Hand-over note: home foosball table

I visited a retailer of family games. They want a foosball table for living rooms and hobby rooms, eleven figures a side on four rods per team, played by ten-year-olds and adults standing up. They expect to sell about 20,000 a year.

**Delivery.** It ships flat. The buyer builds it at home with a hex key and a screwdriver. Two people then move it about, so they ask for 22 kg at most.

**Room.** No more than 1,350 mm long and 700 mm wide, not counting the rods and handles. Handles should sit 650 to 820 mm above the floor. It stands indoors in the dry, on floors that aren't flat: each corner must adjust by at least 10 mm.

**Play.**
- They already sell 30 mm balls of 15 g, and the table must use them.
- Figures must spin right round without touching anything.
- Outfield figures must leave no open lane between them and must reach a ball lying against a side wall. The goalkeeper must cover the whole goal.
- A child should be able to slide any rod with 5 N.
- A scored ball must end up where a player can pick it up from outside the playing area.
- Games run to ten goals, and the score must be kept on the table without electricity.

**Rough use.**
- People lean on a long side with about 300 N downwards. The table must neither tip nor give way.
- A hand resting on a handle puts 80 N across the middle of the grip, with the rod in any position.
- An excited player pulls a handle against its end stop with 150 N while others hold the table.
- Someone reaching in for a ball presses on the playing surface with 50 N.

Processes and suppliers are open.

---

**What the figures' swing does to the length**

The figures set the table's length. Each boot's sole is 60 mm below the rod's axis, and the axis is 64 mm above the field, so the boot clears the field by 4 mm. Two boots that meet between rods need 120 mm, so the rods must be further apart than that.

A boot touches a resting 30 mm ball up to √(75² − 49²) = 57 mm from its rod. With a 1,010 mm field and rods 124 mm apart, the first rod is 71 mm from the end wall. A ball against that wall has its centre 56 mm from the rod, just within reach.

Using the full 1,350 mm would allow a field of about 1,140 mm with rods some 142 mm apart. That leaves 28 mm bands between rods where no boot reaches the ball. At 124 mm the bands are 10 mm, so the shorter field wins.

**Why the field isn't wider**

The two-man rod travels furthest and carries its handle furthest from the wall. The field is 584 mm wide, and the rod slides 309 mm. Fully drawn, the middle of its grip is 404 mm from the point where the bearing supports it.

At the 700 mm limit the field would be 664 mm wide. With the two figures spread to 250 mm, 80 N on the grip would give 385 MPa at the nearest cross hole. The steel yields at 355 MPa. Only a spread of about 290 mm would stay below that, and then the two figures' ranges would barely overlap.

The figures are 210, 155 and 101 mm apart on the two-, three- and five-man rods, with strokes of 309, 209 and 115 mm. Each stroke exceeds its spacing, so no lane stays open. The keeper's rod uses the three-man drilling, with stop rings in place of the outer figures. It slides 217 mm in front of a 172 mm goal.

**Rods for a resting hand**

The rods are 12 × 2 mm E355 steel tube, chromed. The plain section has a modulus of 136 mm³, and 80 N × 404 mm gives 238 MPa. The 3.2 mm hole for the outer figure's screw cuts the modulus to 86 mm³. There the stress is 80 × 373 / 86 = 347 MPa when the load lies in line with the hole. A 1.5 mm wall would reach about 397 MPa, so it's out.

Tubes are cut, chamfered, cross-drilled and tapped in a jig, then polished and chromed. Three drillings serve all eight rods.

**Bearings and end stops**

Each rod runs in two acetal bearings with a 12.5 mm bore. A bearing is pressed into the side panel from outside and snaps into a polypropylene collar pressed in from inside. The rod touches only the acetal. The collar's flange takes the end-of-stroke blow from a natural rubber bumper and passes it straight into the board. A single bush pushed in from outside would have only its press fit to resist that blow.

Bearings and collars are injection-moulded. Bumpers are compression-moulded.

**A cabinet that closes round its field**

Sides and ends are 18 mm light MDF of 600 kg/m³, faced with black printed PVC foil, with 1 mm PVC bands on the visible edges. Each panel is routed from one face. All the rod holes in a side are drilled in one set-up, so the rods line up across the table.

The field is 6 mm MDF and enters grooves in all four panels by 5.3 mm. Dowels align the corners, and screws pull them shut. Two 18 × 30 mm braces, cut from the same light board and set on edge, carry the field's middle. A 50 N hand at mid-brace gives 50 × 584 / 4 / 2,700 = 2.7 MPa.

**Legs that fit a flat carton**

Each leg is a 78 mm square box of light MDF with 9 mm walls, sawn from a folded length and drilled in a jig. It weighs about 0.9 kg. A solid leg would weigh 2.2 kg and add over 5 kg to the table.

Two bolts through the side and two through the end clamp each leg into its corner. A plug of 25 mm ordinary MDF is glued under the leg: a routed groove takes the leg's walls, and a tongue fills the space between them. The plug reaches 41 mm outside the leg and holds the nut for the leveller there, a polypropylene disc moulded over an M8 bolt.

Straight below the legs, the feet would be only 578 mm wide over their edges, and the table would tip more easily. The plugs bring that to 698 mm. When someone leans on the end of a side, one foot carries about 385 N. Even if it stands on its outer edge, the plug sees 385 × 66 / 2,700 = 9.4 MPa, about half of MDF's strength.

**Getting the ball back and keeping count**

A channel under the field could bring both goals' balls to one tray, but it would have to pass below the braces and would give the buyer more parts to align. A moulded polypropylene box outside each end does the job in one piece and adds 87 mm per end, which the length limit allows. Its sloping hood turns the ball down, and the floor leads it through a 35.6 mm gap into an open tray.

Each scorer has ten ABS beads on an extruded ABS tube between two posts. The beads fill 185 mm of the 225 mm span, which leaves 40 mm of free rail.

**Figures and grips**

Figures are injection-moulded ABS, hollowed from the sole to avoid thick sections; 20,000 tables a year take 440,000 of them. An M3 screw passes through the chest and the rod into a lock nut held in a hexagonal pocket, so one screwdriver is enough. Handles are hollow polypropylene with a welded end disc and one sunk M3 screw each. Soft TPE caps cover the far ends of the rods, which come out towards the other team.

**What is bought**

Balls, dowels, M6 × 30 bolts, washers, tee nuts, M8 × 35 hexagon bolts, lock nuts and all screws are standard items.

**Order of assembly**

The factory bands the panels, presses in the bearings, sets the leg nuts and plugs, welds the handles and threads the beads. The buyer:

1. joins the ends to one side, slides in the field and closes the second side;
2. fits the braces and drives the panel screws;
3. turns the table over, bolts on the legs and screws in the feet;
4. stands it up and pushes each rod through its bumpers and figures inside the closed cabinet;
5. fits the screws, handles and caps, then the goal boxes and scorers.

**Check against the brief**

*Size:* met, 1,220 mm over the goal boxes and 698 mm over the feet. *Handle height:* met, 735 mm, or 749 mm with the feet wound out. *Levelling:* met, 14 mm with the nut's full 12 mm of thread engaged. *Flat delivery:* met piece by piece, none being thicker than the 87 mm goal box; the carton still has to be laid out.

*Mass:* not shown. The estimate is only 0.2 kg under the limit, and boards 2% denser would use that up. In ordinary MDF of 750 kg/m³, panels, legs, rods and field alone would come to about 22 kg, and the whole table to an estimated 24.9 kg. Using 15 mm panels would save only about 1.8 kg. I keep the thick boards and tube, so the panels, braces and legs are light MDF: at 600 instead of 750 kg/m³ their 15.6 kg lose 3.1 kg, which gives 21.8 kg. The screws' hold in it has to be tested, and the first table weighed, since the 21.8 kg is an estimate.

*Free spin:* met. The boots clear the field by about 3.7 mm with the rod resting in its bearings, and clear each other by about 4 mm. *Lanes and keeper:* met, by the strokes above. *Ball at a side wall:* missed. Beside each outfield rod, the boot stops 20.5 mm from the wall and overlaps the ball by 9.5 mm. But the boot's rounded corner meets that ball off-centre, so none reaches it in bands of 16 mm between rods, or along 126 mm in each corner. A sloping strip along the wall must bring it to a rod. A square edge only 3 mm high would stop any ball slower than about 0.24 m/s, so the strip has to run out flush with the field. It then also tips the ball inwards, perhaps before it gets to a rod. The slopes have to be worked out and tried with the ball, and the strips must pass under the boots and fit in the 0.2 kg that the mass leaves.

*Sliding force:* to be tested. A loaded rod weighs under 1 kg, so friction of 0.3 gives about 3 N if the walls are true. *Ball pick-up:* met, as the retailer's 30 mm ball has 5.6 mm to spare at the gap. *Ten goals:* met, with ten beads per team. *Home assembly:* met with a 4 mm hex key and a cross-head screwdriver with two sizes of tip.

*300 N lean:* met. Between the legs the load acts 39 mm inside the feet's outer edges, so it can't tip the table. At a side's overhanging end it acts 66 mm beyond them, 20 N·m against 107 N·m from the table's weight. The side panel sees about 0.4 MPa, and the plug the 9.4 MPa worked out above.

*80 N on a grip:* to be tested. The nominal 347 MPa leaves 2% to yield and ignores the local peak at the hole. That peak passes yield, so repeated loads could crack the tube. Its fatigue life must be worked out before release, and a stronger steel or a smaller hole chosen if it falls short. At the very end of the grip, about 73 N would reach yield.

*150 N pull:* to be tested. The screw bears on the handle's plastic at about 11 MPa, but on one side only. The end figure's screw passes the same pull into ABS at about 10 MPa.

*50 N on the field:* met. Even a 100 mm strip spanning the 478 mm between braces sees 10 MPa, about half of MDF's strength.

Three weak spots remain. A sideways pull at rod height tips the free table at 214 N × 349 / 735 = 102 N, and it may slide sooner. It could fall on a child. With the feet straight below the legs 84 N would be enough, and the 700 mm limit allows no wider stance, so the table must slide before it tips. For a pull at the side's top edge, 785 mm up with the feet wound out, friction must stay below 349 / 785 = 0.44, which has to be tested on carpet. Where it is higher, the feet need a more slippery sole. A ball can stop dead in the 10 mm bands between rods. It can also stop in the corners beside the goal, where the single keeper doesn't reach, and must then be moved by hand. Both stay open: the retailer has yet to be asked whether that will do.

The model below still has bare side walls. It can't be released before they are changed.

design.py (build123d, millimetres) builds the pieces and their assembly, and ends with product, the parts list, where each made piece names the folder of its shop programs. Its other words: bodies: what moves as one, the first standing still; joins: how the copies of a body hold; joints: a tree, each at 0 in the pose drawn; stops: copies that meet at the end of a range; order: each copy with the way it comes from, and how far; show: about six seconds of the product at work; carries: the load of its use; yearly: how many are made in a year; spec: the ratings, loads, sizes and flows of such a product.

FILE: design.py
"""Home foosball table: an MDF cabinet on four box legs, eight rods with 22 players, goal boxes and bead scorers."""
from collections import defaultdict
from math import cos, radians, sin, tan

from build123d import *


# Cabinet. Heights named _UP count from the panels' lower edge.
LENGTH, WIDTH, PANEL_H, PANEL_T = 1135, 620, 238, 18
PANEL_Z = 533  # lower edge above the floor
BAND_T, BAND_BREAK = 1, 0.5  # edge band on the panels' tops and ends
BOARD_L, BOARD_H = LENGTH - 2 * BAND_T, PANEL_H - BAND_T
INNER_L, INNER_W = 1010, WIDTH - 2 * PANEL_T
END_X = (INNER_L + PANEL_T) / 2  # middle of an end panel
FIELD_UP = 138
FIELD_T, FIELD_LAP = 6, 5.3  # thickness, and how far it enters the grooves
GROOVE_W, GROOVE_DEEP, GROOVE_LEAD = 6.6, 6, 0.7
GROOVE_UP = FIELD_UP - FIELD_T + GROOVE_W / 2
GROOVE_L = INNER_L + PANEL_T  # in the sides it ends behind the end panels
GOAL_W, GOAL_H, GOAL_R = 172, 52, 8
GOAL_UP = FIELD_UP - 2 + GOAL_H / 2  # the sill lies 2 under the field
BRACE_X, BRACE_SCREW_UP = 248, 118
BRACE_H = 30
END_SCREWS_UP, LEG_BOLTS_UP = (35, 213), (26, 104)
DOWELS_UP = (70, 180)  # they line the grooves up and take the shear off the screws

# Legs and feet
LEG, LEG_Z = 78, 53
LEG_H = PANEL_Z + FIELD_UP - FIELD_T - LEG_Z
LEG_X, LEG_Y = (INNER_L - LEG) / 2, (INNER_W - LEG) / 2
LEG_WALL = 9
PLUG, PLUG_LIP, PLUG_LIP_T = LEG - 2 * LEG_WALL - 0.2, 72, 15  # the leg stands on its lip
PLUG_H, PLUG_END, PLUG_R, PLUG_BORE = 25, 80, 15, 44  # it reaches out from under the leg; the bore saves weight
FOOT_OUT = 60  # from the leg's middle to the foot's, for 698 over the feet
PLUG_Z = LEG_Z - PLUG_LIP_T
FOOT_D, FOOT_RIM, FOOT_DOME, FOOT_WALL = 72, 7, 22, 3
HUB_D, NECK_D, FOOT_RIBS, FOOT_RIB_T = 21, 14, 6, 2
STUD_L, STUD_PITCH, STUD_Z = 35, 1.25, 27  # ISO 4017 M8, z under its head
STUD_D, STUD_AF, STUD_HEAD = 8, 13, 5.3

# Rods and what they carry
ROD_D = 12
ROD_PITCH, ROD_UP = 124, 202
ROD_KINDS = {"Two man rod": (2, 210), "Three man rod": (3, 155), "Five man rod": (5, 101)}  # cross holes, their pitch
ROD_SPARE = 41  # bare rod between the wall and the handle at the end of the stroke
LINE_UP = [("Red", "Three man rod", 11), ("Red", "Two man rod", 19), ("Blue", "Three man rod", -58), ("Red", "Five man rod", 9),
           ("Blue", "Five man rod", -44), ("Red", "Three man rod", 18), ("Blue", "Two man rod", -15), ("Blue", "Three man rod", -15)]  # team, rod, slid by
ROD_XS = [(i - (len(LINE_UP) - 1) / 2) * ROD_PITCH for i in range(len(LINE_UP))]
ROD_WALL, ROD_HOLE, ROD_CHAMFER = 2, 3.2, 1  # fully drawn, the longest rod yields at 120 N across its handle, or 80 N in line with the holes
SLIP_BORE = ROD_D + 0.2  # players, stop rings and handles slip on and are screwed
FLANGE_D, FLANGE_T, BOSS_D, BOSS_H, MOUTH_D = 40, 2.5, 28, 3.5, 16
BEARING_BORE, BEARING_HOLE, SLEEVE_D = ROD_D + 0.5, 20, 16  # the bore closes a little as the bearing is pressed in
BEARING_SPIGOT, COLLAR_SPIGOT, SPIGOT_D = 7, 10.5, BEARING_HOLE + 0.2  # both halves are pressed into the board
RIB_R, RIB_BITE = 1.5, 0.3
SLEEVE_TAPER, BARB, BARB_L, SLIT_W, SLIT_L = 0.2, 0.5, 2.2, 2, 12
LEDGE, SLEEVE_PLAY, SNAP_PLAY = 0.8, 0.1, 0.6  # the barbs still catch on a thick board with its foil
CATCH_Z, WAIST_Z = -PANEL_T - LEDGE - SNAP_PLAY, -BEARING_SPIGOT / 2
BUMPER_D, BUMPER_L, BUMPER_NOSE, BUMPER_CUP_D, BUMPER_CUP = 26, 16, 3, 17, 2
BUMPER_BORE = ROD_D - 0.2
RING_D, RING_L = 21, 18
HANDLE_L, HANDLE_AF, GUARD_AF, WAIST_AF = 102, 27, 25, 19
GUARD_L, WAIST_AT, GRIP_AT, BUTT_D, BUTT_SUNK = 6, 19, 41, 21.5, 1
HANDLE_SEAT, HOLLOW_AT, HOLLOW_D, HANDLE_RIB = 70, 30, 19, 2
BUTT_T = 2.5
BUTT_AT = HANDLE_L - BUTT_SUNK - BUTT_T
PIN_AT, PIN_SEAT, PIN_PAD = 43, 10.5, 7  # a sunk M3 screw, tapped through the rod, holds the handle from below
CAP_D, CAP_L = 17, 18
CAP_BORE, CAP_SEAT, CAP_PLUG_D, CAP_PLUG_L = ROD_D - 0.6, 15, ROD_D - 2 * ROD_WALL + 0.4, 9  # it grips the tube outside and inside

# Player: x is the way he faces, the rod runs along y through the origin
SHOULDER_W, SHOULDER_D = 26, 20
TORSO = [(-16, 7.6, 10.2), (-9, 8.4, 10.2), (0, 11.2, 12.4), (7, 9.2, 11.6), (11.5, 6.8, 8.4), (14, 5.4, 6)]  # z, half depth, half width
LEG_SPREAD = 3
LIMB = [(0, -14), (6.7, -14), (7.1, -28.5), (6.1, -29), (5.8, -35), (6.2, -36), (5.8, -46), (0, -46)]  # radius, z: shorts, knee, sock
BOOT_W, BOOT_T, BOOT_H, SOLE = 24, 12, 15, -60
PLAYER_CORE = [(SOLE, 3.2, 5.8), (27, 2.4, 3.2)]  # z, half depth, half width of the hollow
BOOT_POCKET = (7, 17, 12)  # depth, width, height
HEAD_R, NECK_R, HAIR, CROWN, BROW, NOSE, CHIN = 7.3, 5, 0.7, 31, 26, 22, 15
HEAD_SEAT, NUT_SEAT = 8.5, 8.5  # from the rod's axis, for ISO 7045 M3 and ISO 10511 M3
HEAD_RECESS, NUT_POCKET, SCREW_HOLE = 6, 5.7, 3.2

# Goal box: y up from the middle of its flange, z out from the wall
BOX_UP = 133
BOX_WALL = 2.5
BOX_FLANGE_W, BOX_FLANGE_H, BOX_FLANGE_R, BOX_RIM, BOX_RIM_W = 214, 188, 11, 6, 2
BOX_ROOT_W, BOX_TAPER, BOX_EDGE_R = 180, 8, 5
BOX_TOP, BOX_BROW, BOX_KNEE, BOX_NOTCH, BOX_LIP = (79, 0), (77, 16), (9, 67), (-42, 52), (-62, 87)  # (y, z)
BOX_FLOOR, BOX_FALL = -79, 1.5  # the floor falls towards the lip, in degrees
BOX_PULL = BOX_FALL + 1.5  # the mould opens along this slant
BOX_SCREWS = [(x, y) for x in (-84, 84) for y in (-87.5, 87.5)]
BALL_D = 30
KICK_OFF, SHOT_ANGLE, SHOT = (-283, -207), 17.5, 883
DROP_R, DROP_FROM = 45, 57  # from the hood to the tray it falls along this arc

# Scorer
BEADS, BEAD_D, BEAD_L, BEAD_END_D = 10, 23, 18.5, 17
RAIL_D, RAIL_SPAN, RAIL_UP = 14, 225, 13
RAIL_WALL, RAIL_SEAT = 3, 18
POST_D, POST_L, POST_ROUND, POST_FOOT = 24, 22, 5, 13
POST_SCREW_AT, POST_SEAT, POST_HOLE, POST_RECESS = 11, 9, 4, 7.4
POST_SCREW_Y = RAIL_SPAN / 2 + POST_SCREW_AT
BEAD_TRAVEL = RAIL_SPAN - BEADS * BEAD_L
SCORE = {"Red": [0] * 5 + [BEAD_TRAVEL] * 5, "Blue": [0] + [7] * 9}  # how far each bead is slid

# Bought fasteners
BOLT = (6, 30, 10.5, 3.3)  # ISO 7380: thread, length, head, head height
PANEL_SCREW, POST_SCREW, BOX_SCREW = (4.8, 45, 9.1, 4), (3.5, 45, 6.6, 2.9), (2.9, 16, 5.5, 2.4)
ROD_SCREW, HANDLE_SCREW = (3, 22, 5.6, 2.4), (3, 16, 5.6, 2.4)
ROD_NUT = (3, 5.5, 2.4, 4)  # ISO 10511: thread, across flats, height of the hexagon, height over the nylon ring
BOLT_WASHER, SCREW_WASHER = (6.4, 18, 1.6), (5.3, 15, 1)  # ISO 7093: bore, outside, thickness
DOWEL_D, DOWEL_L, DOWEL_HOLE = 8, 30, 8.1
DOWEL_IN_SIDE, DOWEL_IN_END = 12, 19  # depths of its holes
LEG_NUT, FOOT_NUT = (6, 9, 7.7, 19, 1.3), (8, 12, 10, 30, 1.8)  # tee nuts: thread, height, barrel, flange, its thickness
FLANGE_PCD, FLANGE_HOLE, FLANGE_SINK, FLANGE_SCREW = 21, 4, 6.6, (3.5, 16, 7)  # the foot nut's wood screws: thread, length, head
BOLT_HOLE, PANEL_SCREW_HOLE, LEG_NUT_HOLE, FOOT_NUT_HOLE, FLANGE_PILOT = 7, 5.2, 8, 10.5, (2.5, 15)
PANEL_PILOT, POST_PILOT, BOX_PILOT = (3.5, 30), (2.5, 25), (2.1, 14.5)  # diameter, depth
FOOT_H = PLUG_Z - FOOT_NUT[-1]

# Hole patterns
SIDE_BEARINGS = [(x, ROD_UP) for x in ROD_XS]
SIDE_BOLTS = [(s * LEG_X, y) for s in (-1, 1) for y in LEG_BOLTS_UP]
SIDE_SCREWS = [(s * x, y) for s in (-1, 1) for x, y in [*[(END_X, y) for y in END_SCREWS_UP], (BRACE_X, BRACE_SCREW_UP)]]
SIDE_DOWELS = [(s * END_X, y) for s in (-1, 1) for y in DOWELS_UP]
END_BOLTS = [(s * LEG_Y, y) for s in (-1, 1) for y in LEG_BOLTS_UP]
LEG_HOLES = [((x * LEG / 2, y * LEG / 2, PANEL_Z - LEG_Z + z), (-x, -y, 0), LEG_NUT_HOLE, LEG_WALL + 4) for x, y in ((-1, 0), (0, -1)) for z in LEG_BOLTS_UP]
FLANGE_SCREWS = [tuple(p.position) for p in PolarLocations(FLANGE_PCD / 2, 3)]
PLUG_PILOTS = [((x, FOOT_OUT + y, 0), (0, 0, 1), *FLANGE_PILOT) for x, y, _ in FLANGE_SCREWS]
END_PILOTS = [*[((s * INNER_W / 2, y, PANEL_T / 2), (-s, 0, 0), *PANEL_PILOT) for s in (-1, 1) for y in END_SCREWS_UP],
              *[((s * INNER_W / 2, y, PANEL_T / 2), (-s, 0, 0), DOWEL_HOLE, DOWEL_IN_END) for s in (-1, 1) for y in DOWELS_UP],
              *[((s * POST_SCREW_Y, BOARD_H, PANEL_T / 2), (0, -1, 0), *POST_PILOT) for s in (-1, 1)],
              *[((x, BOX_UP + y, 0), (0, 0, 1), *BOX_PILOT) for x, y in BOX_SCREWS]]  # mouth, way in, diameter, depth
BAND_HOLES = [((s * POST_SCREW_Y, BAND_T, PANEL_T / 2), (0, -1, 0), POST_HOLE, BAND_T + 2) for s in (-1, 1)]
BRACE_PILOTS = [((0, s * INNER_W / 2, BRACE_SCREW_UP - FIELD_UP + FIELD_T), (0, -s, 0), *PANEL_PILOT) for s in (-1, 1)]

ON = (Align.CENTER, Align.CENTER, Align.MIN)
UNDER = (Align.CENTER, Align.CENTER, Align.MAX)
UPRIGHT = (Align.CENTER, Align.MIN, Align.MIN)
FLIP, ALONG_Y = Rot(X=180), Rot(X=-90)
STUD_IN_FOOT = Pos(Z=STUD_Z) * FLIP


def stations(kind):
    count, pitch = ROD_KINDS[kind]
    return [(k - (count - 1) / 2) * pitch for k in range(count)]


def half_stroke(kind, end_piece=SHOULDER_W):
    return INNER_W / 2 - BOSS_H - BUMPER_L - end_piece / 2 - stations(kind)[-1]


def reach(kind):
    """From the middle of the players to the mouth of the handle, and to the tube's end in the cap."""
    return WIDTH / 2 + ROD_SPARE + half_stroke(kind)


def pilot_holes(pilots):
    with BuildPart() as holes:
        for mouth, way, d, depth in pilots:
            with Locations(Plane(mouth, z_dir=way)):
                Cylinder(d / 2, depth, align=ON)
    return holes.part


def make_side_panel():
    with BuildPart() as panel:
        Box(BOARD_L, BOARD_H, PANEL_T, align=UPRIGHT)
        with BuildSketch(Plane.XY.offset(PANEL_T)), Locations((0, GROOVE_UP)):
            SlotOverall(GROOVE_L, GROOVE_W)
        extrude(amount=-GROOVE_DEEP, mode=Mode.SUBTRACT)
        chamfer(panel.edges(Select.LAST).group_by(Axis.Z)[-1], GROOVE_LEAD)
        with Locations([(*p, PANEL_T) for p in SIDE_DOWELS]):
            Hole(DOWEL_HOLE / 2, DOWEL_IN_SIDE)
        for pattern, d in ((SIDE_BEARINGS, BEARING_HOLE), (SIDE_BOLTS, BOLT_HOLE), (SIDE_SCREWS, PANEL_SCREW_HOLE)):
            with Locations(pattern):
                Hole(d / 2)
    return panel.part


def make_end_panel():
    with BuildPart() as panel:
        Box(INNER_W, BOARD_H, PANEL_T, align=UPRIGHT)
        with Locations((0, GROOVE_UP, PANEL_T)):
            Box(INNER_W, GROOVE_W, GROOVE_DEEP, align=UNDER, mode=Mode.SUBTRACT)
        with BuildSketch(), Locations((0, GOAL_UP)):
            RectangleRounded(GOAL_W, GOAL_H, GOAL_R)
        extrude(amount=PANEL_T, mode=Mode.SUBTRACT)
        with Locations(END_BOLTS):
            Hole(BOLT_HOLE / 2)
        add(pilot_holes(END_PILOTS), mode=Mode.SUBTRACT)
    return panel.part


def make_band(length, holes=()):
    """Lies along x on a board's edge, with its outer face at +y."""
    with BuildPart() as band:
        Box(length, BAND_T, PANEL_T, align=UPRIGHT)
        chamfer(band.edges().filter_by(Axis.X).group_by(Axis.Y)[-1], BAND_BREAK)
        if holes:
            add(pilot_holes(holes), mode=Mode.SUBTRACT)
    return band.part


def make_playfield():
    with BuildPart() as field:
        Box(INNER_L + 2 * FIELD_LAP, INNER_W + 2 * FIELD_LAP, FIELD_T, align=UNDER)
    return field.part


def make_brace():
    with BuildPart() as brace:
        Box(PANEL_T, INNER_W, BRACE_H, align=UNDER)
        add(pilot_holes(BRACE_PILOTS), mode=Mode.SUBTRACT)
    return brace.part


def make_leg():
    """A box with closed corners, V-grooved and folded from one faced board."""
    with BuildPart() as leg:  # it is sawn from a length that comes folded
        with BuildSketch():
            Rectangle(LEG, LEG)
            Rectangle(LEG - 2 * LEG_WALL, LEG - 2 * LEG_WALL, mode=Mode.SUBTRACT)
        extrude(amount=LEG_H)
        add(pilot_holes(LEG_HOLES), mode=Mode.SUBTRACT)
    return leg.part


def make_leg_plug():
    """Carries the foot outside the leg, towards +y. A groove takes the leg's walls and leaves a tongue between them."""
    with BuildPart() as plug:
        with BuildSketch() as outline:
            with Locations((0, -PLUG_LIP / 2)):
                Rectangle(PLUG_LIP, PLUG_LIP / 2 + PLUG_END, align=(Align.CENTER, Align.MIN))
            fillet(outline.vertices().group_by(Axis.Y)[-1], PLUG_R)
        extrude(amount=PLUG_H)
        with BuildSketch(Plane.XY.offset(PLUG_LIP_T)):
            Rectangle(LEG, LEG + 0.6)
            Rectangle(PLUG, PLUG, mode=Mode.SUBTRACT)
        extrude(amount=PLUG_H, mode=Mode.SUBTRACT)
        Hole(PLUG_BORE / 2)
        with Locations((0, FOOT_OUT)):
            Hole(FOOT_NUT_HOLE / 2)
        add(pilot_holes(PLUG_PILOTS), mode=Mode.SUBTRACT)
    return plug.part


def foot_body():
    r = FOOT_D / 2
    with BuildPart() as body:
        with BuildSketch(Plane.XZ) as section:
            Polygon((0, 0), (r, 0), (r - 0.3, FOOT_RIM), (HUB_D / 2 + 0.2, FOOT_DOME), (HUB_D / 2, STUD_Z + FOOT_WALL),
                    (NECK_D / 2, STUD_Z + 2 * FOOT_WALL), (NECK_D / 2 - 0.2, FOOT_H), (0, FOOT_H), align=None)
            fillet(section.vertices().filter_by_position(Axis.Y, FOOT_RIM, FOOT_DOME), FOOT_WALL)
        revolve(axis=Axis.Z)
    return body.part


def make_foot():
    """A ribbed dome, moulded over the head of its stud."""
    r, floor = FOOT_D / 2 - FOOT_WALL, STUD_Z - STUD_HEAD - FOOT_WALL
    with BuildPart() as pockets:
        with BuildSketch(Plane.XZ) as section:
            Polygon((HUB_D / 2 - 0.6, 0), (r, 0), (r - 0.3, FOOT_RIM - 1.8), (HUB_D / 2, FOOT_DOME - FOOT_WALL), align=None)
            fillet(section.vertices().filter_by_position(Axis.Y, 1, FOOT_DOME), 1)
        revolve(axis=Axis.Z)
        with BuildSketch(Plane.YZ):
            Trapezoid(FOOT_RIB_T + 0.5, FOOT_DOME, 91, align=(Align.CENTER, Align.MIN))
        rib = extrude(amount=r, mode=Mode.PRIVATE)
        with PolarLocations(0, FOOT_RIBS):
            add(rib, mode=Mode.SUBTRACT)
        Cone(HUB_D / 2 - FOOT_WALL, HUB_D / 2 - FOOT_WALL - 0.5, floor, align=ON)
        fillet(pockets.edges().sort_by(Axis.Z)[-1], 1)
    with BuildPart() as foot:
        add(foot_body())
        add(pockets.part, mode=Mode.SUBTRACT)
        add(STUD_IN_FOOT * make_stud(), mode=Mode.SUBTRACT)
    return foot.part


def make_rod(kind):
    """Along z, with the handle's end up."""
    with BuildPart() as rod:
        with BuildSketch(Plane.XY.offset(-reach(kind))):
            Circle(ROD_D / 2)
            Circle(ROD_D / 2 - ROD_WALL, mode=Mode.SUBTRACT)
        extrude(amount=2 * reach(kind) + HANDLE_SEAT)
        chamfer(rod.edges().filter_by(GeomType.CIRCLE).group_by(SortBy.RADIUS)[-1], ROD_CHAMFER)
        with Locations([Plane.YZ.shift_origin((0, 0, z)) for z in stations(kind)]):
            Hole(ROD_HOLE / 2)
        with Locations(Plane.XZ.shift_origin((0, 0, reach(kind) + PIN_AT))):
            Hole(HANDLE_SCREW[0] / 2)
    return rod.part


def flange():
    with BuildPart() as disc:
        Cylinder(FLANGE_D / 2, FLANGE_T, align=ON)
        fillet(disc.edges().sort_by(Axis.Z)[-1], FLANGE_T - 1)
        Cylinder(BOSS_D / 2, BOSS_H, align=ON)
        fillet(disc.edges().sort_by(Axis.Z)[-1], 0.8)
    return disc.part


def spigot(length, draft=0):
    """Fills the hole in the board; four tapered ribs bite into it and keep the piece from turning or working out."""
    with BuildPart() as plug:
        with BuildSketch():
            Circle(SPIGOT_D / 2)
        extrude(amount=length, dir=(0, 0, -1), taper=draft)
        chamfer(plug.edges().sort_by(Axis.Z)[0], 0.6)
        with PolarLocations(BEARING_HOLE / 2 + RIB_BITE - RIB_R, 4):
            Cone(RIB_R - RIB_BITE, RIB_R, length - 1, align=UNDER)
    return plug.part


def waisted_bore(d, length):
    """Two drafted cores that meet in the middle."""
    with BuildPart() as bore:
        with BuildSketch():
            Circle(d / 2)
        extrude(amount=length / 2, both=True, taper=-0.6)
    return bore.part


def bearing_bore():
    """Narrowest inside the spigot, with a lead-in for the rod at each mouth."""
    r, tip = BEARING_BORE / 2, CATCH_Z - BARB_L
    with BuildPart() as bore:
        with BuildSketch(Plane.XZ):
            Polygon((0, tip), (r + 0.9, tip), (r + 0.2, tip + 1.2), (r, WAIST_Z), (r + 0.1, BOSS_H - 2), (MOUTH_D / 2, BOSS_H), (0, BOSS_H), align=None)
        revolve(axis=Axis.Z)
    return bore.part


def make_bearing():
    """Is pressed into the wall from outside; four barbed fingers snap into the collar."""
    r, tip = SLEEVE_D / 2, CATCH_Z - BARB_L
    with BuildPart() as bearing:
        add([flange(), spigot(BEARING_SPIGOT)])
        with BuildSketch(Plane.XZ):  # draft under the flange
            Polygon((BEARING_HOLE / 2 + 2, 0), (FLANGE_D / 2, 0), (FLANGE_D / 2, 0.2), align=None)
        revolve(axis=Axis.Z, mode=Mode.SUBTRACT)
        with BuildSketch(Plane.XZ):
            Polygon((0, 0), (r + SLEEVE_TAPER, 0), (r, CATCH_Z), (r + BARB, CATCH_Z - 0.05), (r + BARB, CATCH_Z - 0.7), (r - 0.3, tip), (0, tip), align=None)
        revolve(axis=Axis.Z)
        add(bearing_bore(), mode=Mode.SUBTRACT)
        with BuildSketch(Plane.XY.offset(tip)), PolarLocations(r, 4):
            Rectangle(r, SLIT_W)
        extrude(amount=SLIT_L, taper=1, mode=Mode.SUBTRACT)
    return bearing.part


def make_bearing_collar():
    """Is pressed into the wall from inside, and takes the bumper's blow."""
    r = SLEEVE_D / 2 + SLEEVE_PLAY
    with BuildPart() as collar:
        add([flange(), spigot(COLLAR_SPIGOT, draft=0.55)])
        with Locations((0, 0, LEDGE)):  # the barbs catch on this ledge
            Cone(r + SLEEVE_TAPER, r, COLLAR_SPIGOT + LEDGE, align=UNDER, mode=Mode.SUBTRACT)
            Cylinder(r + BARB + 0.1, BOSS_H, align=ON, mode=Mode.SUBTRACT)
    return collar.part

def screw_seats():
    """The cross hole of a player or stop ring: a recess for the head in front, a pocket for the nut behind."""
    with BuildPart() as seats:
        Cylinder(SCREW_HOLE / 2, 2 * HEAD_SEAT, rotation=(0, 90, 0))
        with BuildSketch(Plane.YZ.offset(HEAD_SEAT)):
            Circle(HEAD_RECESS / 2)
        extrude(amount=5, taper=-2)
        with BuildSketch(Plane.YZ.offset(-NUT_SEAT)):
            RegularPolygon(NUT_POCKET / 2, 6, major_radius=False)
        extrude(amount=5, dir=(-1, 0, 0), taper=-1)
    return seats.part


def oval_loft(rows):
    with BuildPart() as body:
        for z, depth, width in rows:
            with BuildSketch(Plane.XY.offset(z)):
                Ellipse(width, depth, rotation=90)
        loft()
    return body.part


def player_hollow():
    with BuildPart() as hollow:
        with BuildSketch(Plane.XY.offset(SOLE)):
            RectangleRounded(*BOOT_POCKET[:2], 2)
        extrude(amount=BOOT_POCKET[2], taper=1)
        add(oval_loft(PLAYER_CORE))
    return hollow.part

def make_player():
    with BuildPart() as head:
        with BuildSketch(Plane.XZ):
            with BuildLine():
                Spline((NECK_R, CHIN - 2), (NECK_R + 0.4, CHIN + 1), (HEAD_R, NOSE), (HEAD_R, BROW + 1))
                Polyline((HEAD_R, BROW + 1), (0, BROW + 1), (0, CHIN - 2), (NECK_R, CHIN - 2))
            make_face()
        revolve(axis=Axis.Z)
        with Locations((HEAD_R - 0.4, 0, NOSE)):
            Sphere(1.5)  # nose
    with BuildPart() as hair:
        with Locations((0, 0, CHIN + 2)):
            Cylinder(HEAD_R + HAIR, CROWN - CHIN - 2, align=ON)
        fillet(hair.edges().sort_by(Axis.Z)[-1], 3.5)
        fillet(hair.edges().sort_by(Axis.Z)[0], 4.5)
        with Locations((0, 0, BROW)):
            Box(2 * HEAD_R, 4 * HEAD_R, BROW, align=(Align.MIN, Align.CENTER, Align.MAX), mode=Mode.SUBTRACT)
    with BuildPart() as limb:
        with BuildSketch(Plane.XZ):
            Polygon(*LIMB, align=None)
        revolve(axis=Axis.Z)
    with BuildPart() as boot:
        with BuildSketch(Plane.YZ), Locations((0, SOLE + BOOT_H / 2)):
            RectangleRounded(BOOT_W, BOOT_H, 3)
        extrude(amount=BOOT_T / 2, both=True, taper=2)
        fillet(boot.faces().filter_by(Axis.X).edges(), 1.5)
    with BuildPart() as player:
        add(oval_loft(TORSO))
        Cylinder(SHOULDER_D / 2, SHOULDER_W, rotation=(90, 0, 0))
        with Locations((0, -LEG_SPREAD), (0, LEG_SPREAD)):
            add(limb.part)
        add([head.part, hair.part, boot.part])
        add([ALONG_Y * waisted_bore(SLIP_BORE, SHOULDER_W), screw_seats(), player_hollow()], mode=Mode.SUBTRACT)
    return player.part


def make_stop_ring():
    with BuildPart() as ring:
        Cylinder(RING_D / 2, RING_L, rotation=(90, 0, 0))
        fillet(ring.edges().filter_by(GeomType.CIRCLE), 1.5)
        with Locations(Plane.XZ):
            Hole(SLIP_BORE / 2)
        add(screw_seats(), mode=Mode.SUBTRACT)
    return ring.part


def make_bumper():
    with BuildPart() as bumper:
        Cylinder(BUMPER_D / 2, BUMPER_L - BUMPER_NOSE, align=ON)
        fillet(bumper.edges().filter_by(GeomType.CIRCLE), 1)
        Cylinder(BUMPER_D / 2 - 1.5, BUMPER_L, align=ON)
        fillet(bumper.edges().sort_by(Axis.Z)[-1], 1)
        with Locations((0, 0, BUMPER_L)):
            CounterBoreHole(BUMPER_BORE / 2, BUMPER_CUP_D / 2, BUMPER_CUP)
    return bumper.part


def handle_bore():
    """A funnel leads the rod in. Only the neck and the ribs' edges touch it, so the seat is nearly parallel."""
    r = SLIP_BORE / 2
    with BuildPart() as bore:
        with BuildSketch(Plane.XZ):
            Polygon((0, 0), (r + 2.5, 0), (r + 0.1, WAIST_AT / 2), (r, HOLLOW_AT), (r - 0.05, HANDLE_SEAT), (0, HANDLE_SEAT), align=None)
        revolve(axis=Axis.Z)
    return bore.part


def handle_hollow():
    """Cored from the butt. Four ribs centre the rod and cross over its end as a stop; a pad on one of them seats the screw."""
    r = HOLLOW_D / 2
    with BuildPart() as hollow:
        with BuildSketch(Plane.XZ):
            Polygon((0, HOLLOW_AT), (SLIP_BORE / 2 + 1.3, HOLLOW_AT), (r, GRIP_AT), (r + 0.6, BUTT_AT), (BUTT_D / 2, BUTT_AT), (BUTT_D / 2, HANDLE_L), (0, HANDLE_L), align=None)
        revolve(axis=Axis.Z)
        with BuildSketch(Plane.XY.offset(HOLLOW_AT)):
            Rectangle(HANDLE_AF, HANDLE_RIB + 0.4)
            Rectangle(HANDLE_RIB + 0.4, HANDLE_AF)
        extrude(amount=HANDLE_SEAT - HOLLOW_AT + 2 * HANDLE_RIB, taper=0.6, mode=Mode.SUBTRACT)
        with BuildSketch(Plane.XY.offset(HOLLOW_AT)):
            Rectangle(HANDLE_AF / 2, PIN_PAD, align=(Align.MIN, Align.CENTER))
        extrude(amount=PIN_AT - HOLLOW_AT + PIN_PAD / 2 + 1, taper=0.6, mode=Mode.SUBTRACT)
    return hollow.part


def make_handle():
    """Eight facets that follow one waisted outline."""
    guard, waist, grip = GUARD_AF / 2, WAIST_AF / 2, HANDLE_AF / 2
    with BuildSketch(Plane.XZ) as outline:
        with BuildLine():
            Polyline((0, 0), (guard - 1.5, 0), (guard, 1.5), (guard, GUARD_L))
            ThreePointArc((guard, GUARD_L), (waist, WAIST_AT), (grip, GRIP_AT))
            Polyline((grip, GRIP_AT), (grip, HANDLE_L - 2.5), (grip - 1.8, HANDLE_L), (0, HANDLE_L))
            mirror(about=Plane.YZ)
        make_face()
    slab = extrude(outline.sketch, amount=HANDLE_AF, both=True)
    with BuildPart() as handle:
        add(slab, rotation=(0, 0, 22.5))
        for angle in (67.5, 112.5, 157.5):
            add(slab, rotation=(0, 0, angle), mode=Mode.INTERSECT)
        add([handle_bore(), handle_hollow()], mode=Mode.SUBTRACT)
        with Locations(Plane.YZ.shift_origin((0, 0, PIN_AT))):
            Cylinder(SCREW_HOLE / 2, PIN_SEAT, align=ON, mode=Mode.SUBTRACT)
            with Locations((0, 0, PIN_SEAT)):
                Cone(HEAD_RECESS / 2, HEAD_RECESS / 2 + 0.2, HANDLE_AF / 4, align=ON, mode=Mode.SUBTRACT)
    return handle.part


def make_butt():
    """Closes the handle's hollow; it sits on a step and is welded there by ultrasound."""
    with BuildPart() as butt:
        Cylinder(BUTT_D / 2, BUTT_T, align=ON)
        chamfer(butt.edges().sort_by(Axis.Z)[0], 0.2)
    return butt.part


def make_rod_cap():
    r = CAP_PLUG_D / 2
    with BuildPart() as cap:
        Cone(CAP_D / 2, CAP_D / 2 - 0.3, CAP_L, align=ON)
        fillet(cap.edges().sort_by(Axis.Z)[-1], 3)
        Cylinder(CAP_BORE / 2, CAP_SEAT, align=ON, mode=Mode.SUBTRACT)
        with Locations((0, 0, CAP_SEAT)):  # a hollow plug shuts the tube
            Cylinder(r, CAP_PLUG_L, align=UNDER)
            chamfer(cap.edges(Select.LAST).sort_by(Axis.Z)[0], 0.6)
            Cone(r / 2, r / 2 - 0.2, CAP_PLUG_L, align=UNDER, mode=Mode.SUBTRACT)
    return cap.part


def floor_at(z):
    return BOX_FLOOR - z * tan(radians(BOX_FALL)), z


def hood(profile, inset):
    """A side profile of the goal box, between its tapering cheeks."""
    with BuildPart() as body:
        with BuildSketch(Plane.YZ):
            add(profile)
        extrude(amount=BOX_ROOT_W, both=True)
        with BuildSketch(Plane.XZ):
            Trapezoid(BOX_ROOT_W - 2 * inset, 2 * BOX_LIP[1], 90 - BOX_TAPER, align=(Align.CENTER, Align.MIN))
        extrude(amount=BOX_FLANGE_H, both=True, mode=Mode.INTERSECT)
        cheeks = [f for f in body.faces() if abs(f.normal_at().X) > 0.5]
        fillet([e for f in cheeks for e in f.edges() if e.center().Z > 0.1], BOX_EDGE_R - inset)
    return body.part


def goal_box_body():
    with BuildSketch() as profile:
        Polygon(BOX_TOP, BOX_BROW, BOX_KNEE, BOX_NOTCH, BOX_LIP, floor_at(BOX_LIP[1]), floor_at(0), align=None)
        fillet([v for v in profile.vertices() if v.X > 0 and v.Y > 0], BOX_EDGE_R + 3)
    with BuildPart() as body:
        with BuildSketch():
            RectangleRounded(BOX_FLANGE_W, BOX_FLANGE_H, BOX_FLANGE_R)
        extrude(amount=BOX_RIM, taper=BOX_PULL + 1.5)
        with BuildSketch(Plane.XY.offset(BOX_RIM)):
            RectangleRounded(BOX_FLANGE_W - 2 * BOX_RIM_W - 1, BOX_FLANGE_H - 2 * BOX_RIM_W - 1, BOX_FLANGE_R - BOX_RIM_W)
        extrude(amount=BOX_WALL - BOX_RIM, taper=BOX_PULL + 1.5, mode=Mode.SUBTRACT)
        add(hood(profile.sketch, 0))
    return body.part


def make_goal_box():
    """The ball strikes the hood, drops, and rolls under the notch into the open tray."""
    w, lip = BOX_WALL, BOX_LIP[1] - BOX_WALL
    with BuildSketch() as room:
        Polygon((BOX_TOP[0] - w, 0), (BOX_BROW[0] - w, BOX_BROW[1] - w / 2), (BOX_KNEE[0] - w / 4, BOX_KNEE[1] - 1.1 * w), (BOX_NOTCH[0], BOX_NOTCH[1] - w),
                (BOX_NOTCH[0] - 3, lip), (floor_at(lip)[0] + w, lip), (BOX_FLOOR + w, 0), align=None)
        fillet([v for v in room.vertices() if v.X > 0 and v.Y > 0], BOX_EDGE_R + 3 - w)
    with BuildPart() as box:
        add(goal_box_body())
        add(hood(room.sketch, w), mode=Mode.SUBTRACT)
        with Locations(BOX_SCREWS):
            Cone(1.9, 1.65, w, align=ON, mode=Mode.SUBTRACT)
    return box.part


def make_ball():
    with BuildPart() as ball:
        Sphere(BALL_D / 2)
    return ball.part


def make_rail():
    with BuildPart() as rail:
        Cylinder(RAIL_D / 2, RAIL_SPAN + 2 * RAIL_SEAT)
        Hole(RAIL_D / 2 - RAIL_WALL)
        with Locations([Plane.XZ.shift_origin((0, 0, s * POST_SCREW_Y)) for s in (-1, 1)]):
            Hole(POST_HOLE / 2)
    return rail.part


def rail_socket():
    with BuildPart(ALONG_Y) as socket:
        Cone(RAIL_D / 2 + 0.3, RAIL_D / 2 + 0.1, RAIL_SEAT + 0.3, align=ON)
    return socket.part


def make_post():
    """A cup on a small foot. The rail enters at y = 0, and one screw goes through both."""
    r = POST_D / 2
    with BuildPart() as post:
        with BuildSketch() as section:
            Polygon((0, 0), (r, 0), (r, POST_L - 0.4), (0, POST_L), align=None)
            fillet(section.vertices().sort_by_distance((r, 0))[0], 2.5)
            fillet(section.vertices().sort_by_distance((r, POST_L))[0], POST_ROUND)
        revolve(axis=Axis.Y)
        with BuildSketch(Plane.XY.offset(-RAIL_UP)), Locations((0, POST_SCREW_AT)):
            RectangleRounded(POST_FOOT, POST_FOOT, 3)
        extrude(amount=RAIL_UP / 2, taper=-3)
        add(rail_socket(), mode=Mode.SUBTRACT)
        with Locations((0, POST_SCREW_AT, 0)):
            Hole(POST_HOLE / 2)
        with Locations((0, POST_SCREW_AT, POST_SEAT)):
            Cone(POST_RECESS / 2, POST_RECESS / 2 + 0.2, r - POST_SEAT, align=ON, mode=Mode.SUBTRACT)
    return post.part


def make_bead():
    r, half = BEAD_END_D / 2, BEAD_L / 2
    with BuildPart() as bead:
        with BuildSketch(Plane.XZ):
            with BuildLine():
                ThreePointArc((r, -half), (BEAD_D / 2, 0), (r, half))
                Polyline((r, half), (RAIL_D / 2 + 0.3, half), (RAIL_D / 2 + 0.15, 0), (RAIL_D / 2 + 0.3, -half), (r, -half))
            make_face()
        revolve(axis=Axis.Z)
    return bead.part


def make_screw(d, length, head_d, head_h, point=0, key=0):
    """A pan head with a cross recess, or a button head with a socket for that key."""
    with BuildPart() as screw:
        with BuildSketch(Plane.XZ):
            with BuildLine():
                rim, tip = (head_d / 2, head_h * (0.15 if key else 0.45)), point or d / 10
                Polyline((0.25 * head_d, head_h), (0, head_h), (0, -length), (d / 2 - (0.4 * d if point else tip), -length),
                         (d / 2, tip - length), (d / 2, 0), (head_d / 2, 0), rim)
                RadiusArc(rim, (0.25 * head_d, head_h), -0.4 * head_d)
            make_face()
        revolve(axis=Axis.Z)
        with BuildSketch(Plane.XY.offset(head_h)):
            if key:
                RegularPolygon(key / 2, 6, major_radius=False)
            else:
                Rectangle(d, d / 5)
                Rectangle(d / 5, d)
        extrude(amount=-0.6 * head_h, mode=Mode.SUBTRACT)
    return screw.part


def make_washer(bore, outside, thickness):
    with BuildPart() as washer:
        Cylinder(outside / 2, thickness, align=ON)
        Hole(bore / 2)
    return washer.part


def make_lock_nut(thread, flats, hexagon, height):
    with BuildPart() as nut:
        with BuildSketch():
            RegularPolygon(flats / 2, 6, major_radius=False)
        extrude(amount=hexagon)
        Cylinder(flats / 2 - 0.15, height, align=ON)
        fillet(nut.edges().sort_by(Axis.Z)[-1], 0.4)
        Hole(thread / 2)
    return nut.part


def make_dowel():
    with BuildPart() as dowel:
        Cylinder(DOWEL_D / 2, DOWEL_L)
        chamfer(dowel.edges().filter_by(GeomType.CIRCLE), 1)
    return dowel.part


def make_stud():
    with BuildPart() as stud:
        with BuildSketch():
            RegularPolygon(STUD_AF / 2, 6, major_radius=False)
        extrude(amount=STUD_HEAD)
        Cylinder(STUD_D / 2, STUD_L, align=UNDER)
    return stud.part


def make_wood_screw(d, length, head_d):
    point = 1.2 * d
    with BuildPart() as screw:
        with BuildSketch(Plane.XZ):
            Polygon((0, 0), (0, -length), (0.1, -length), (d / 2, point - length), (d / 2, (d - head_d) / 2), (head_d / 2, 0), align=None)
        revolve(axis=Axis.Z)
        with BuildSketch():
            Rectangle(d, d / 5)
            Rectangle(d / 5, d)
        extrude(amount=-d / 2, mode=Mode.SUBTRACT)
    return screw.part


def make_tee_nut(thread, height, barrel, flange_d, t):
    with BuildPart() as nut:
        Cylinder(flange_d / 2, t, align=ON)
        Cylinder(barrel / 2, height - t, align=UNDER)
        Hole(thread / 2)
    return nut.part


def make_foot_nut():
    t = FOOT_NUT[-1]
    with BuildPart() as nut:
        add(make_tee_nut(*FOOT_NUT))
        with Locations((0, 0, t)), Locations(FLANGE_SCREWS):
            CounterSinkHole(FLANGE_HOLE / 2, FLANGE_SINK / 2, t, counter_sink_angle=90)
    return nut.part


# Where each copy stands, what joins it, how it moves and when it is fitted
places, bodies, joins, joints, stops, order = defaultdict(list), {"cabinet": []}, [], [], [], []


def copy(piece, place):
    places[piece].append(place)
    return f"{piece}-{len(places[piece])}"


def way(frame, direction=(0, 0, 1)):
    return [round(v, 6) for v in (frame * Pos(direction)).position - frame.position]


def put(copies, direction, travel):
    return {"put": copies, "from": direction, "travel": travel}


def wall(angle, distance, z=PANEL_Z):
    """The outer face of an upright board: x along it, y up, z inward."""
    return Rot(Z=angle) * Plane((0, -distance, z), (-1, 0, 0), (0, 1, 0)).location


def fasten(face, pattern, screw, washer, thickness):
    out = way(face, (0, 0, -1))
    return [put([copy(washer, face * Pos(p) * FLIP) for p in pattern], out, 10),
            put([copy(screw, face * Pos(*p, -thickness) * FLIP) for p in pattern], out, 60)]


SIDES = {"near": wall(0, WIDTH / 2), "far": wall(180, WIDTH / 2)}
ENDS = {"Red": wall(-90, INNER_L / 2 + PANEL_T), "Blue": wall(90, INNER_L / 2 + PANEL_T)}
UP, DOWN, NEAR, FAR = [0, 0, 1], [0, 0, -1], [0, -1, 0], [0, 1, 0]

collars = {}
for side, face in SIDES.items():
    panel = copy("Side panel", face)
    top = copy("Side band", face * Pos(Y=BOARD_H))
    uprights = [copy("Upright band", face * Pos(s * BOARD_L / 2, BOARD_H / 2) * Rot(Z=-90 * s)) for s in (-1, 1)]
    collars[side] = [copy("Bearing collar", face * Pos(*p, PANEL_T)) for p in sorted(SIDE_BEARINGS, reverse=side == "near")]
    bearings = [copy("Bearing", face * Pos(p) * FLIP) for p in sorted(SIDE_BEARINGS, reverse=side == "near")]
    joins += [[band, panel, "glue"] for band in (top, *uprights)] + [[half, panel, "press"] for half in collars[side] + bearings]
    joins += [[*pair, "snap"] for pair in zip(bearings, collars[side])]
    order.append({"group": f"{side} side", "steps": [
        {"put": [panel]}, *[put([band], way(face, (s, 0, 0)), 5) for s, band in zip((-1, 1), uprights)], put([top], UP, 5),
        put(collars[side], way(face), 25), put(bearings, way(face, DOWN), 35)]})
for team, face in ENDS.items():
    panel, band = copy("End panel", face), copy("End band", face * Pos(Y=BOARD_H))
    dowels = {s: [copy("Dowel", face * Pos(s * (INNER_W / 2 - DOWEL_IN_END + DOWEL_L / 2), y, PANEL_T / 2) * Rot(Y=90)) for y in DOWELS_UP] for s in (-1, 1)}
    joins += [[piece, panel, "glue"] for piece in (band, *dowels[-1], *dowels[1])]
    order.append({"group": f"{team} end", "steps": [{"put": [panel]}, put([band], UP, 5), *[put(dowels[s], way(face, (s, 0, 0)), DOWEL_L) for s in dowels]]})

order += [{"put": ["@far side"]}, *[put([f"@{team} end"], NEAR, 50) for team in ENDS],
          put([copy("Playfield", Pos(Z=PANEL_Z + FIELD_UP))], NEAR, WIDTH), put(["@near side"], NEAR, 50),
          put([copy("Brace", Pos(s * BRACE_X, 0, PANEL_Z + FIELD_UP - FIELD_T)) for s in (-1, 1)], DOWN, FIELD_UP)]  # flat against the field, they can't turn
for face in SIDES.values():
    order += fasten(face, SIDE_SCREWS, "Panel screw", "Screw washer", SCREW_WASHER[2])

levellers = []  # the table lies upside down while its legs and feet are fitted
for i, (sx, sy) in enumerate([(-1, -1), (1, -1), (1, 1), (-1, 1)]):
    corner, name = Pos(sx * LEG_X, sy * LEG_Y), f"foot {i + 1}"
    outward = corner * Rot(Z=90 - 90 * sy)
    stand = outward * Pos(Y=FOOT_OUT)
    plug, socket = copy("Leg plug", outward * Pos(Z=PLUG_Z)), copy("Foot nut", stand * Pos(Z=PLUG_Z) * FLIP)
    head_z = FOOT_H - (FLANGE_SCREW[2] - FLANGE_SINK) / 2
    screws = [copy("Flange screw", stand * Pos(p) * Pos(Z=head_z) * FLIP) for p in FLANGE_SCREWS]
    frame = corner * Pos(Z=LEG_Z) * Rot(Z=90 * i)
    leg = copy("Leg", frame)
    nuts = [put([copy("Leg nut", frame * Plane(at, z_dir=inward).location * Pos(Z=LEG_WALL))], way(frame, inward), 15) for at, inward, *_ in LEG_HOLES]
    joins.append([plug, leg, "glue"])
    order += [{"group": f"leg {i + 1}", "steps": [{"put": [leg]}, *nuts, put([plug], DOWN, 20), put([socket], DOWN, 20), put(screws, DOWN, 20)]},
              put([f"@leg {i + 1}"], DOWN, 150)]
    foot, stud = copy("Foot", stand), copy("Stud", stand * STUD_IN_FOOT)
    bodies[name] = [foot, stud]
    joins.append([foot, stud, "overmould"])
    joints.append({"name": name, "type": "screw", "on": "cabinet", "moves": name, "at": list(stand.position), "axis": DOWN,
                   "pitch": STUD_PITCH, "range": [0, 360 * (STUD_Z + STUD_L - FOOT_H) / STUD_PITCH], "comes_out": True})
    stops.append({"joint": name, "at": 0, "between": [foot, socket]})
    levellers += [{"group": name, "steps": [{"put": [stud]}, put([foot], DOWN, FOOT_H)]}, put([f"@{name}"], DOWN, STUD_L)]
for faces, pattern in ((SIDES, SIDE_BOLTS), (ENDS, END_BOLTS)):
    for face in faces.values():
        order += fasten(face, pattern, "Leg bolt", "Bolt washer", BOLT_WASHER[2])
order += levellers

for i, (team, kind, slid) in enumerate(LINE_UP):
    name, keeper = f"rod {i + 1}", i in (0, len(LINE_UP) - 1)
    frame = Pos(ROD_XS[i], slid, PANEL_Z + ROD_UP) * Rot(Z=0 if team == "Red" else 180)  # x forward, the handle at -y
    end_piece = RING_L if keeper else SHOULDER_W
    rod = copy(kind, frame * Rot(X=90))
    men = [copy("Stop ring" if keeper and y else f"{team} player", frame * Pos(Y=y)) for y in stations(kind)]
    nuts = [copy("Rod nut", frame * Pos(Y=y) * Plane.YZ.offset(-NUT_SEAT).location * FLIP) for y in stations(kind)]
    screws = [copy("Rod screw", frame * Pos(Y=y) * Plane.YZ.offset(HEAD_SEAT).location) for y in stations(kind)]
    bumpers = [copy("Bumper", frame * Rot(X=-90 * s) * Pos(Z=stations(kind)[-1] + end_piece / 2)) for s in (-1, 1)]
    grip = frame * Rot(X=90, Z=-90) * Pos(Z=reach(kind))
    handle, butt = copy("Handle", grip), copy("Handle butt", grip * Pos(Z=BUTT_AT))
    pin = copy("Handle screw", grip * Pos(PIN_SEAT, 0, PIN_AT) * Rot(Y=90))
    cap = copy("Rod cap", frame * ALONG_Y * Pos(Z=reach(kind) - CAP_SEAT))
    bodies[name] = [rod, *men, *nuts, *screws, *bumpers, handle, butt, pin, cap]
    joins += [[piece, rod, "press"] for piece in (*bumpers, cap)] + [[butt, handle, "weld"]]
    ends = [s * half_stroke(kind, end_piece) - slid for s in (-1, 1)]
    joints.append({"name": name, "type": "turn-slide", "on": "cabinet", "moves": name, "at": list(frame.position), "axis": FAR,
                   "range": {"slide": ends}})  # it turns all round
    stops += [{"joint": f"{name}.slide", "at": at, "between": [bumper, collars[side][i]]}
              for at, bumper, side in zip(ends, bumpers if team == "Red" else bumpers[::-1], SIDES)]
    drawn_back = {"aside": {rod: way(frame, (0, -reach(kind) - INNER_W / 2 - abs(slid), 0))}}  # one rod at a time is pushed through its pieces, in the closed cabinet
    order += [put([rod], way(frame, NEAR), 2 * reach(kind)), put(men, UP, 100) | drawn_back, put(bumpers, UP, 100) | drawn_back,
              put(nuts, way(frame, (-1, 0, 0)), 10), put(screws, way(frame, (1, 0, 0)), 30),
              {"group": f"handle {i + 1}", "steps": [{"put": [handle]}, put([butt], way(frame, NEAR), 10)]},
              put([f"@handle {i + 1}"], way(frame, NEAR), HANDLE_L), put([pin], DOWN, 30), put([cap], way(frame, FAR), CAP_L)]

for team, face in ENDS.items():
    box = face * Pos(Y=BOX_UP) * Rot(Y=180)
    order += [put([copy("Goal box", box)], way(box), 20), put([copy("Box screw", box * Pos(*p, BOX_WALL)) for p in BOX_SCREWS], way(box), 20)]
    scorer = Pos(END_X * (-1 if team == "Red" else 1), 0, PANEL_Z + PANEL_H + RAIL_UP)
    rail = copy(f"{team} rail", scorer * ALONG_Y)
    posts = [copy(f"{team} post", scorer * Rot(Z=a) * Pos(Y=RAIL_SPAN / 2)) for a in (180, 0)]
    slid = SCORE[team]
    beads = [copy(f"{team} bead", scorer * Pos(Y=(k + 0.5) * BEAD_L + s - RAIL_SPAN / 2) * ALONG_Y) for k, s in enumerate(slid)]
    for k, bead in enumerate(beads):
        bodies[bead] = [bead]
        room = {other: (BEAD_TRAVEL if j > k else 0) - slid[j] for j, other in enumerate(beads) if j != k}
        joints.append({"name": bead, "type": "slide", "on": "cabinet", "moves": bead, "at": list(scorer.position), "axis": FAR,
                       "range": [-slid[k], BEAD_TRAVEL - slid[k]], "after": {other: by for other, by in room.items() if by}})  # a bead also spins on its rail
    order += [{"group": f"{team} scorer", "steps": [{"put": [rail]}, put(posts[:1], NEAR, POST_L), *[put([bead], FAR, RAIL_SPAN + 2 * BEAD_L) for bead in beads], put(posts[1:], FAR, POST_L)]},
              put([f"@{team} scorer"], UP, 20),
              put([copy("Post screw", scorer * Pos(0, s * POST_SCREW_Y, POST_SEAT)) for s in (-1, 1)], UP, 50)]

ball_z = BOX_LIP[1] - BOX_WALL - BALL_D / 2
in_tray = ENDS["Red"] * Pos(0, BOX_UP + floor_at(ball_z)[0] + BOX_WALL + BALL_D / 2 / cos(radians(BOX_FALL)), -ball_z)
in_play = Pos(*KICK_OFF, PANEL_Z + FIELD_UP + BALL_D / 2)
spare, ball = copy("Ball", Pos(in_tray.position)), copy("Ball", in_play)
order += [{"put": [spare], "path": [[1, 0, 14], [-20, 0, 36]]}, put([ball], UP, 150)]
joins.append([spare, "Goal box-1", "rests"])
bodies["ball"] = [ball]
drop_centre = in_play.position + Vector(cos(radians(DROP_FROM)), 0, -sin(radians(DROP_FROM))) * DROP_R
joints.append({"name": "ball", "type": "turn-slide", "on": "cabinet", "moves": "ball", "at": list(drop_centre), "axis": way(Rot(Z=SHOT_ANGLE), (1, 0, 0)),
               "about": NEAR, "range": {"slide": [0, SHOT], "turn": [0, DROP_FROM + 90]}, "after": {"ball.slide": SHOT},
               "loose": True})


def copies(piece, shape):
    return [place * shape for place in places[piece]]


if __name__ == "__main__":
    player, rail, post, bead = make_player(), make_rail(), make_post(), make_bead()
    assembly = Compound(children=[
        *copies("Side panel", make_side_panel()),  # Side panel
        *copies("End panel", make_end_panel()),  # End panel
        *copies("Side band", make_band(LENGTH)),  # Side band
        *copies("Upright band", make_band(BOARD_H)),  # Upright band
        *copies("End band", make_band(INNER_W, BAND_HOLES)),  # End band
        *copies("Playfield", make_playfield()),  # Playfield
        *copies("Brace", make_brace()),  # Brace
        *copies("Leg", make_leg()),  # Leg
        *copies("Leg plug", make_leg_plug()),  # Leg plug
        *copies("Foot", make_foot()),  # Foot
        *copies("Two man rod", make_rod("Two man rod")),  # Two man rod
        *copies("Three man rod", make_rod("Three man rod")),  # Three man rod
        *copies("Five man rod", make_rod("Five man rod")),  # Five man rod
        *copies("Bearing", make_bearing()),  # Bearing
        *copies("Bearing collar", make_bearing_collar()),  # Bearing collar
        *copies("Red player", player),  # Red player
        *copies("Blue player", player),  # Blue player
        *copies("Stop ring", make_stop_ring()),  # Stop ring
        *copies("Bumper", make_bumper()),  # Bumper
        *copies("Handle", make_handle()),  # Handle
        *copies("Handle butt", make_butt()),  # Handle butt
        *copies("Rod cap", make_rod_cap()),  # Rod cap
        *copies("Goal box", make_goal_box()),  # Goal box
        *copies("Red rail", rail),  # Red rail
        *copies("Blue rail", rail),  # Blue rail
        *copies("Red post", post),  # Red post
        *copies("Blue post", post),  # Blue post
        *copies("Red bead", bead),  # Red bead
        *copies("Blue bead", bead),  # Blue bead
        *copies("Ball", make_ball()),  # Ball
        *copies("Dowel", make_dowel()),  # Dowel
        *copies("Leg bolt", make_screw(*BOLT, key=4)),  # Leg bolt
        *copies("Bolt washer", make_washer(*BOLT_WASHER)),  # Bolt washer
        *copies("Leg nut", make_tee_nut(*LEG_NUT)),  # Leg nut
        *copies("Foot nut", make_foot_nut()),  # Foot nut
        *copies("Flange screw", make_wood_screw(*FLANGE_SCREW)),  # Flange screw
        *copies("Stud", make_stud()),  # Stud
        *copies("Panel screw", make_screw(*PANEL_SCREW, point=3.8)),  # Panel screw
        *copies("Screw washer", make_washer(*SCREW_WASHER)),  # Screw washer
        *copies("Box screw", make_screw(*BOX_SCREW, point=2.3)),  # Box screw
        *copies("Handle screw", make_screw(*HANDLE_SCREW)),  # Handle screw
        *copies("Post screw", make_screw(*POST_SCREW, point=2.8)),  # Post screw
        *copies("Rod screw", make_screw(*ROD_SCREW)),  # Rod screw
        *copies("Rod nut", make_lock_nut(*ROD_NUT)),  # Rod nut
    ])


def made(folder, material, finish):
    return {"folder": folder, "material": material, "finish": finish}


def bought_nut(name, sizes, pitch, grams):
    thread, height, _, _, t = sizes
    return {"bought": name, "material": "mild steel", "finish": "zinc steel", "grams": grams,
            "threads": [{"male": False, "d": thread, "pitch": pitch, "from": [0, 0, t - height], "to": [0, 0, t]}]}


BOARD, BLACK = "#1e2024 paint", "#1a1a1d plastic"
TEAMS = {"Red": "#f01e3c plastic", "Blue": "#10a0e6 plastic"}

product = {
    "name": "Foosball table",
    "yearly": 20000,
    "pieces": {
        "Side panel": made("side_panel", "MDF", BOARD),  # light MDF, 600 kg/m3, as are the end panels, braces and legs
        "End panel": made("end_panel", "MDF", BOARD),
        **{f"{kind} band": made(f"{kind.lower()}_band", "PVC", "#1e2024 plastic") for kind in ("Side", "Upright", "End")},
        "Playfield": made("playfield", "MDF", "#10c8aa paint"),
        "Brace": made("brace", "MDF", "MDF"),
        "Leg": made("leg", "MDF", "black paint"),
        "Leg plug": made("leg_plug", "MDF", "black paint"),
        "Foot": made("foot", "PP", BLACK),
        **{kind: made(kind.lower().replace(" ", "_"), "structural steel S355", "chrome") for kind in ROD_KINDS},
        "Bearing": made("bearing", "acetal (POM)", BLACK),
        "Bearing collar": made("bearing_collar", "PP", BLACK),
        **{f"{team} {piece}": made(piece, "ABS", colour) for piece in ("player", "rail", "post", "bead") for team, colour in TEAMS.items()},
        "Stop ring": made("stop_ring", "ABS", BLACK),
        "Bumper": made("bumper", "rubber NR", "black rubber"),
        "Handle": made("handle", "PP", BLACK),
        "Handle butt": made("handle_butt", "PP", BLACK),
        "Rod cap": made("rod_cap", "TPE", BLACK),
        "Goal box": made("goal_box", "PP", "#222329 plastic"),
        "Ball": {"bought": "table football ball, 30 mm, solid ABS", "material": "ABS", "finish": "white plastic", "grams": 15},
        "Dowel": {"bought": "wood dowel 8 x 30, beech, plain", "material": "beech", "finish": "beech", "grams": 1},
        "Leg bolt": {"bought": "ISO7380 M6x30", "finish": "blackened steel"},
        "Bolt washer": {"bought": "large or penny washer ISO7093 M6, 18 x 1.6", "material": "mild steel", "finish": "blackened steel", "grams": 2.8},
        "Leg nut": bought_nut("tee nut M6 x 9, four prongs, steel", LEG_NUT, pitch=1, grams=3.8),  # its prongs sink into the leg and are not drawn
        "Foot nut": bought_nut("screw-on tee nut M8 x 12, flange 30, steel", FOOT_NUT, pitch=STUD_PITCH, grams=11.4),
        "Flange screw": {"bought": "WOOD 3.5x16"},
        "Stud": {"bought": "ISO4017 M8x35"},
        "Panel screw": {"bought": "TAPPING 4.8x45", "finish": "blackened steel"},
        "Screw washer": {"bought": "large or penny washer ISO7093 M5, 15 x 1", "material": "mild steel", "finish": "blackened steel", "grams": 1.2},
        "Box screw": {"bought": "TAPPING 2.9x16"},
        "Handle screw": {"bought": "ISO7045 M3x16"},
        "Post screw": {"bought": "TAPPING 3.5x45"},
        "Rod screw": {"bought": "ISO7045 M3x22"},
        "Rod nut": {"bought": "ISO10511 M3"},
    },
    "bodies": bodies,
    "joins": joins,
    "joints": joints,
    "stops": stops,
    "order": order,
    "carries": [{"on": ["Side panel-1"], "newtons": 300}],  # a player leans on the side
    "spec": {"size": [1220, None, 796], "loads": [{"on": "Handle-2", "newtons": 150, "way": NEAR},  # a pull on a handle, with the table held
                                                  {"on": "Handle-2", "newtons": 80, "way": DOWN}]},  # a hand that rests on it
    "show": [
        {"move": {"rod 1.slide": 70, "rod 3.slide": 140, "rod 4.slide": -55, "rod 5.slide": 85, "rod 6.slide": -110, "rod 7.slide": 150, "rod 8.slide": 80}, "seconds": 1.1},
        {"move": {**{f"rod {n}.slide": 0 for n in (1, 3, 4, 5, 6, 7, 8)}, "rod 2.slide": -136, "rod 2.turn": 50}, "seconds": 1.1},
        {"move": {"rod 2.turn": -5}, "seconds": 0.2, "steady": True},
        {"move": {"rod 2.turn": -55, "ball.slide": 130}, "seconds": 0.2, "steady": True},
        {"move": {"ball.slide": SHOT}, "seconds": 1, "steady": True},
        {"move": {"ball.turn": DROP_FROM + 90}, "seconds": 0.4, "steady": True},
        {"move": {"Red bead-5": BEAD_TRAVEL, "rod 2.turn": 0, "rod 2.slide": 0}, "seconds": 0.9},
        {"move": {f"rod {n}.turn": -180 if LINE_UP[n - 1][0] == "Red" else 180 for n in range(1, 9)}, "seconds": 0.8},
        {"move": {f"rod {n}.turn": 0 for n in range(1, 9)}, "seconds": 0.8},
    ],
}
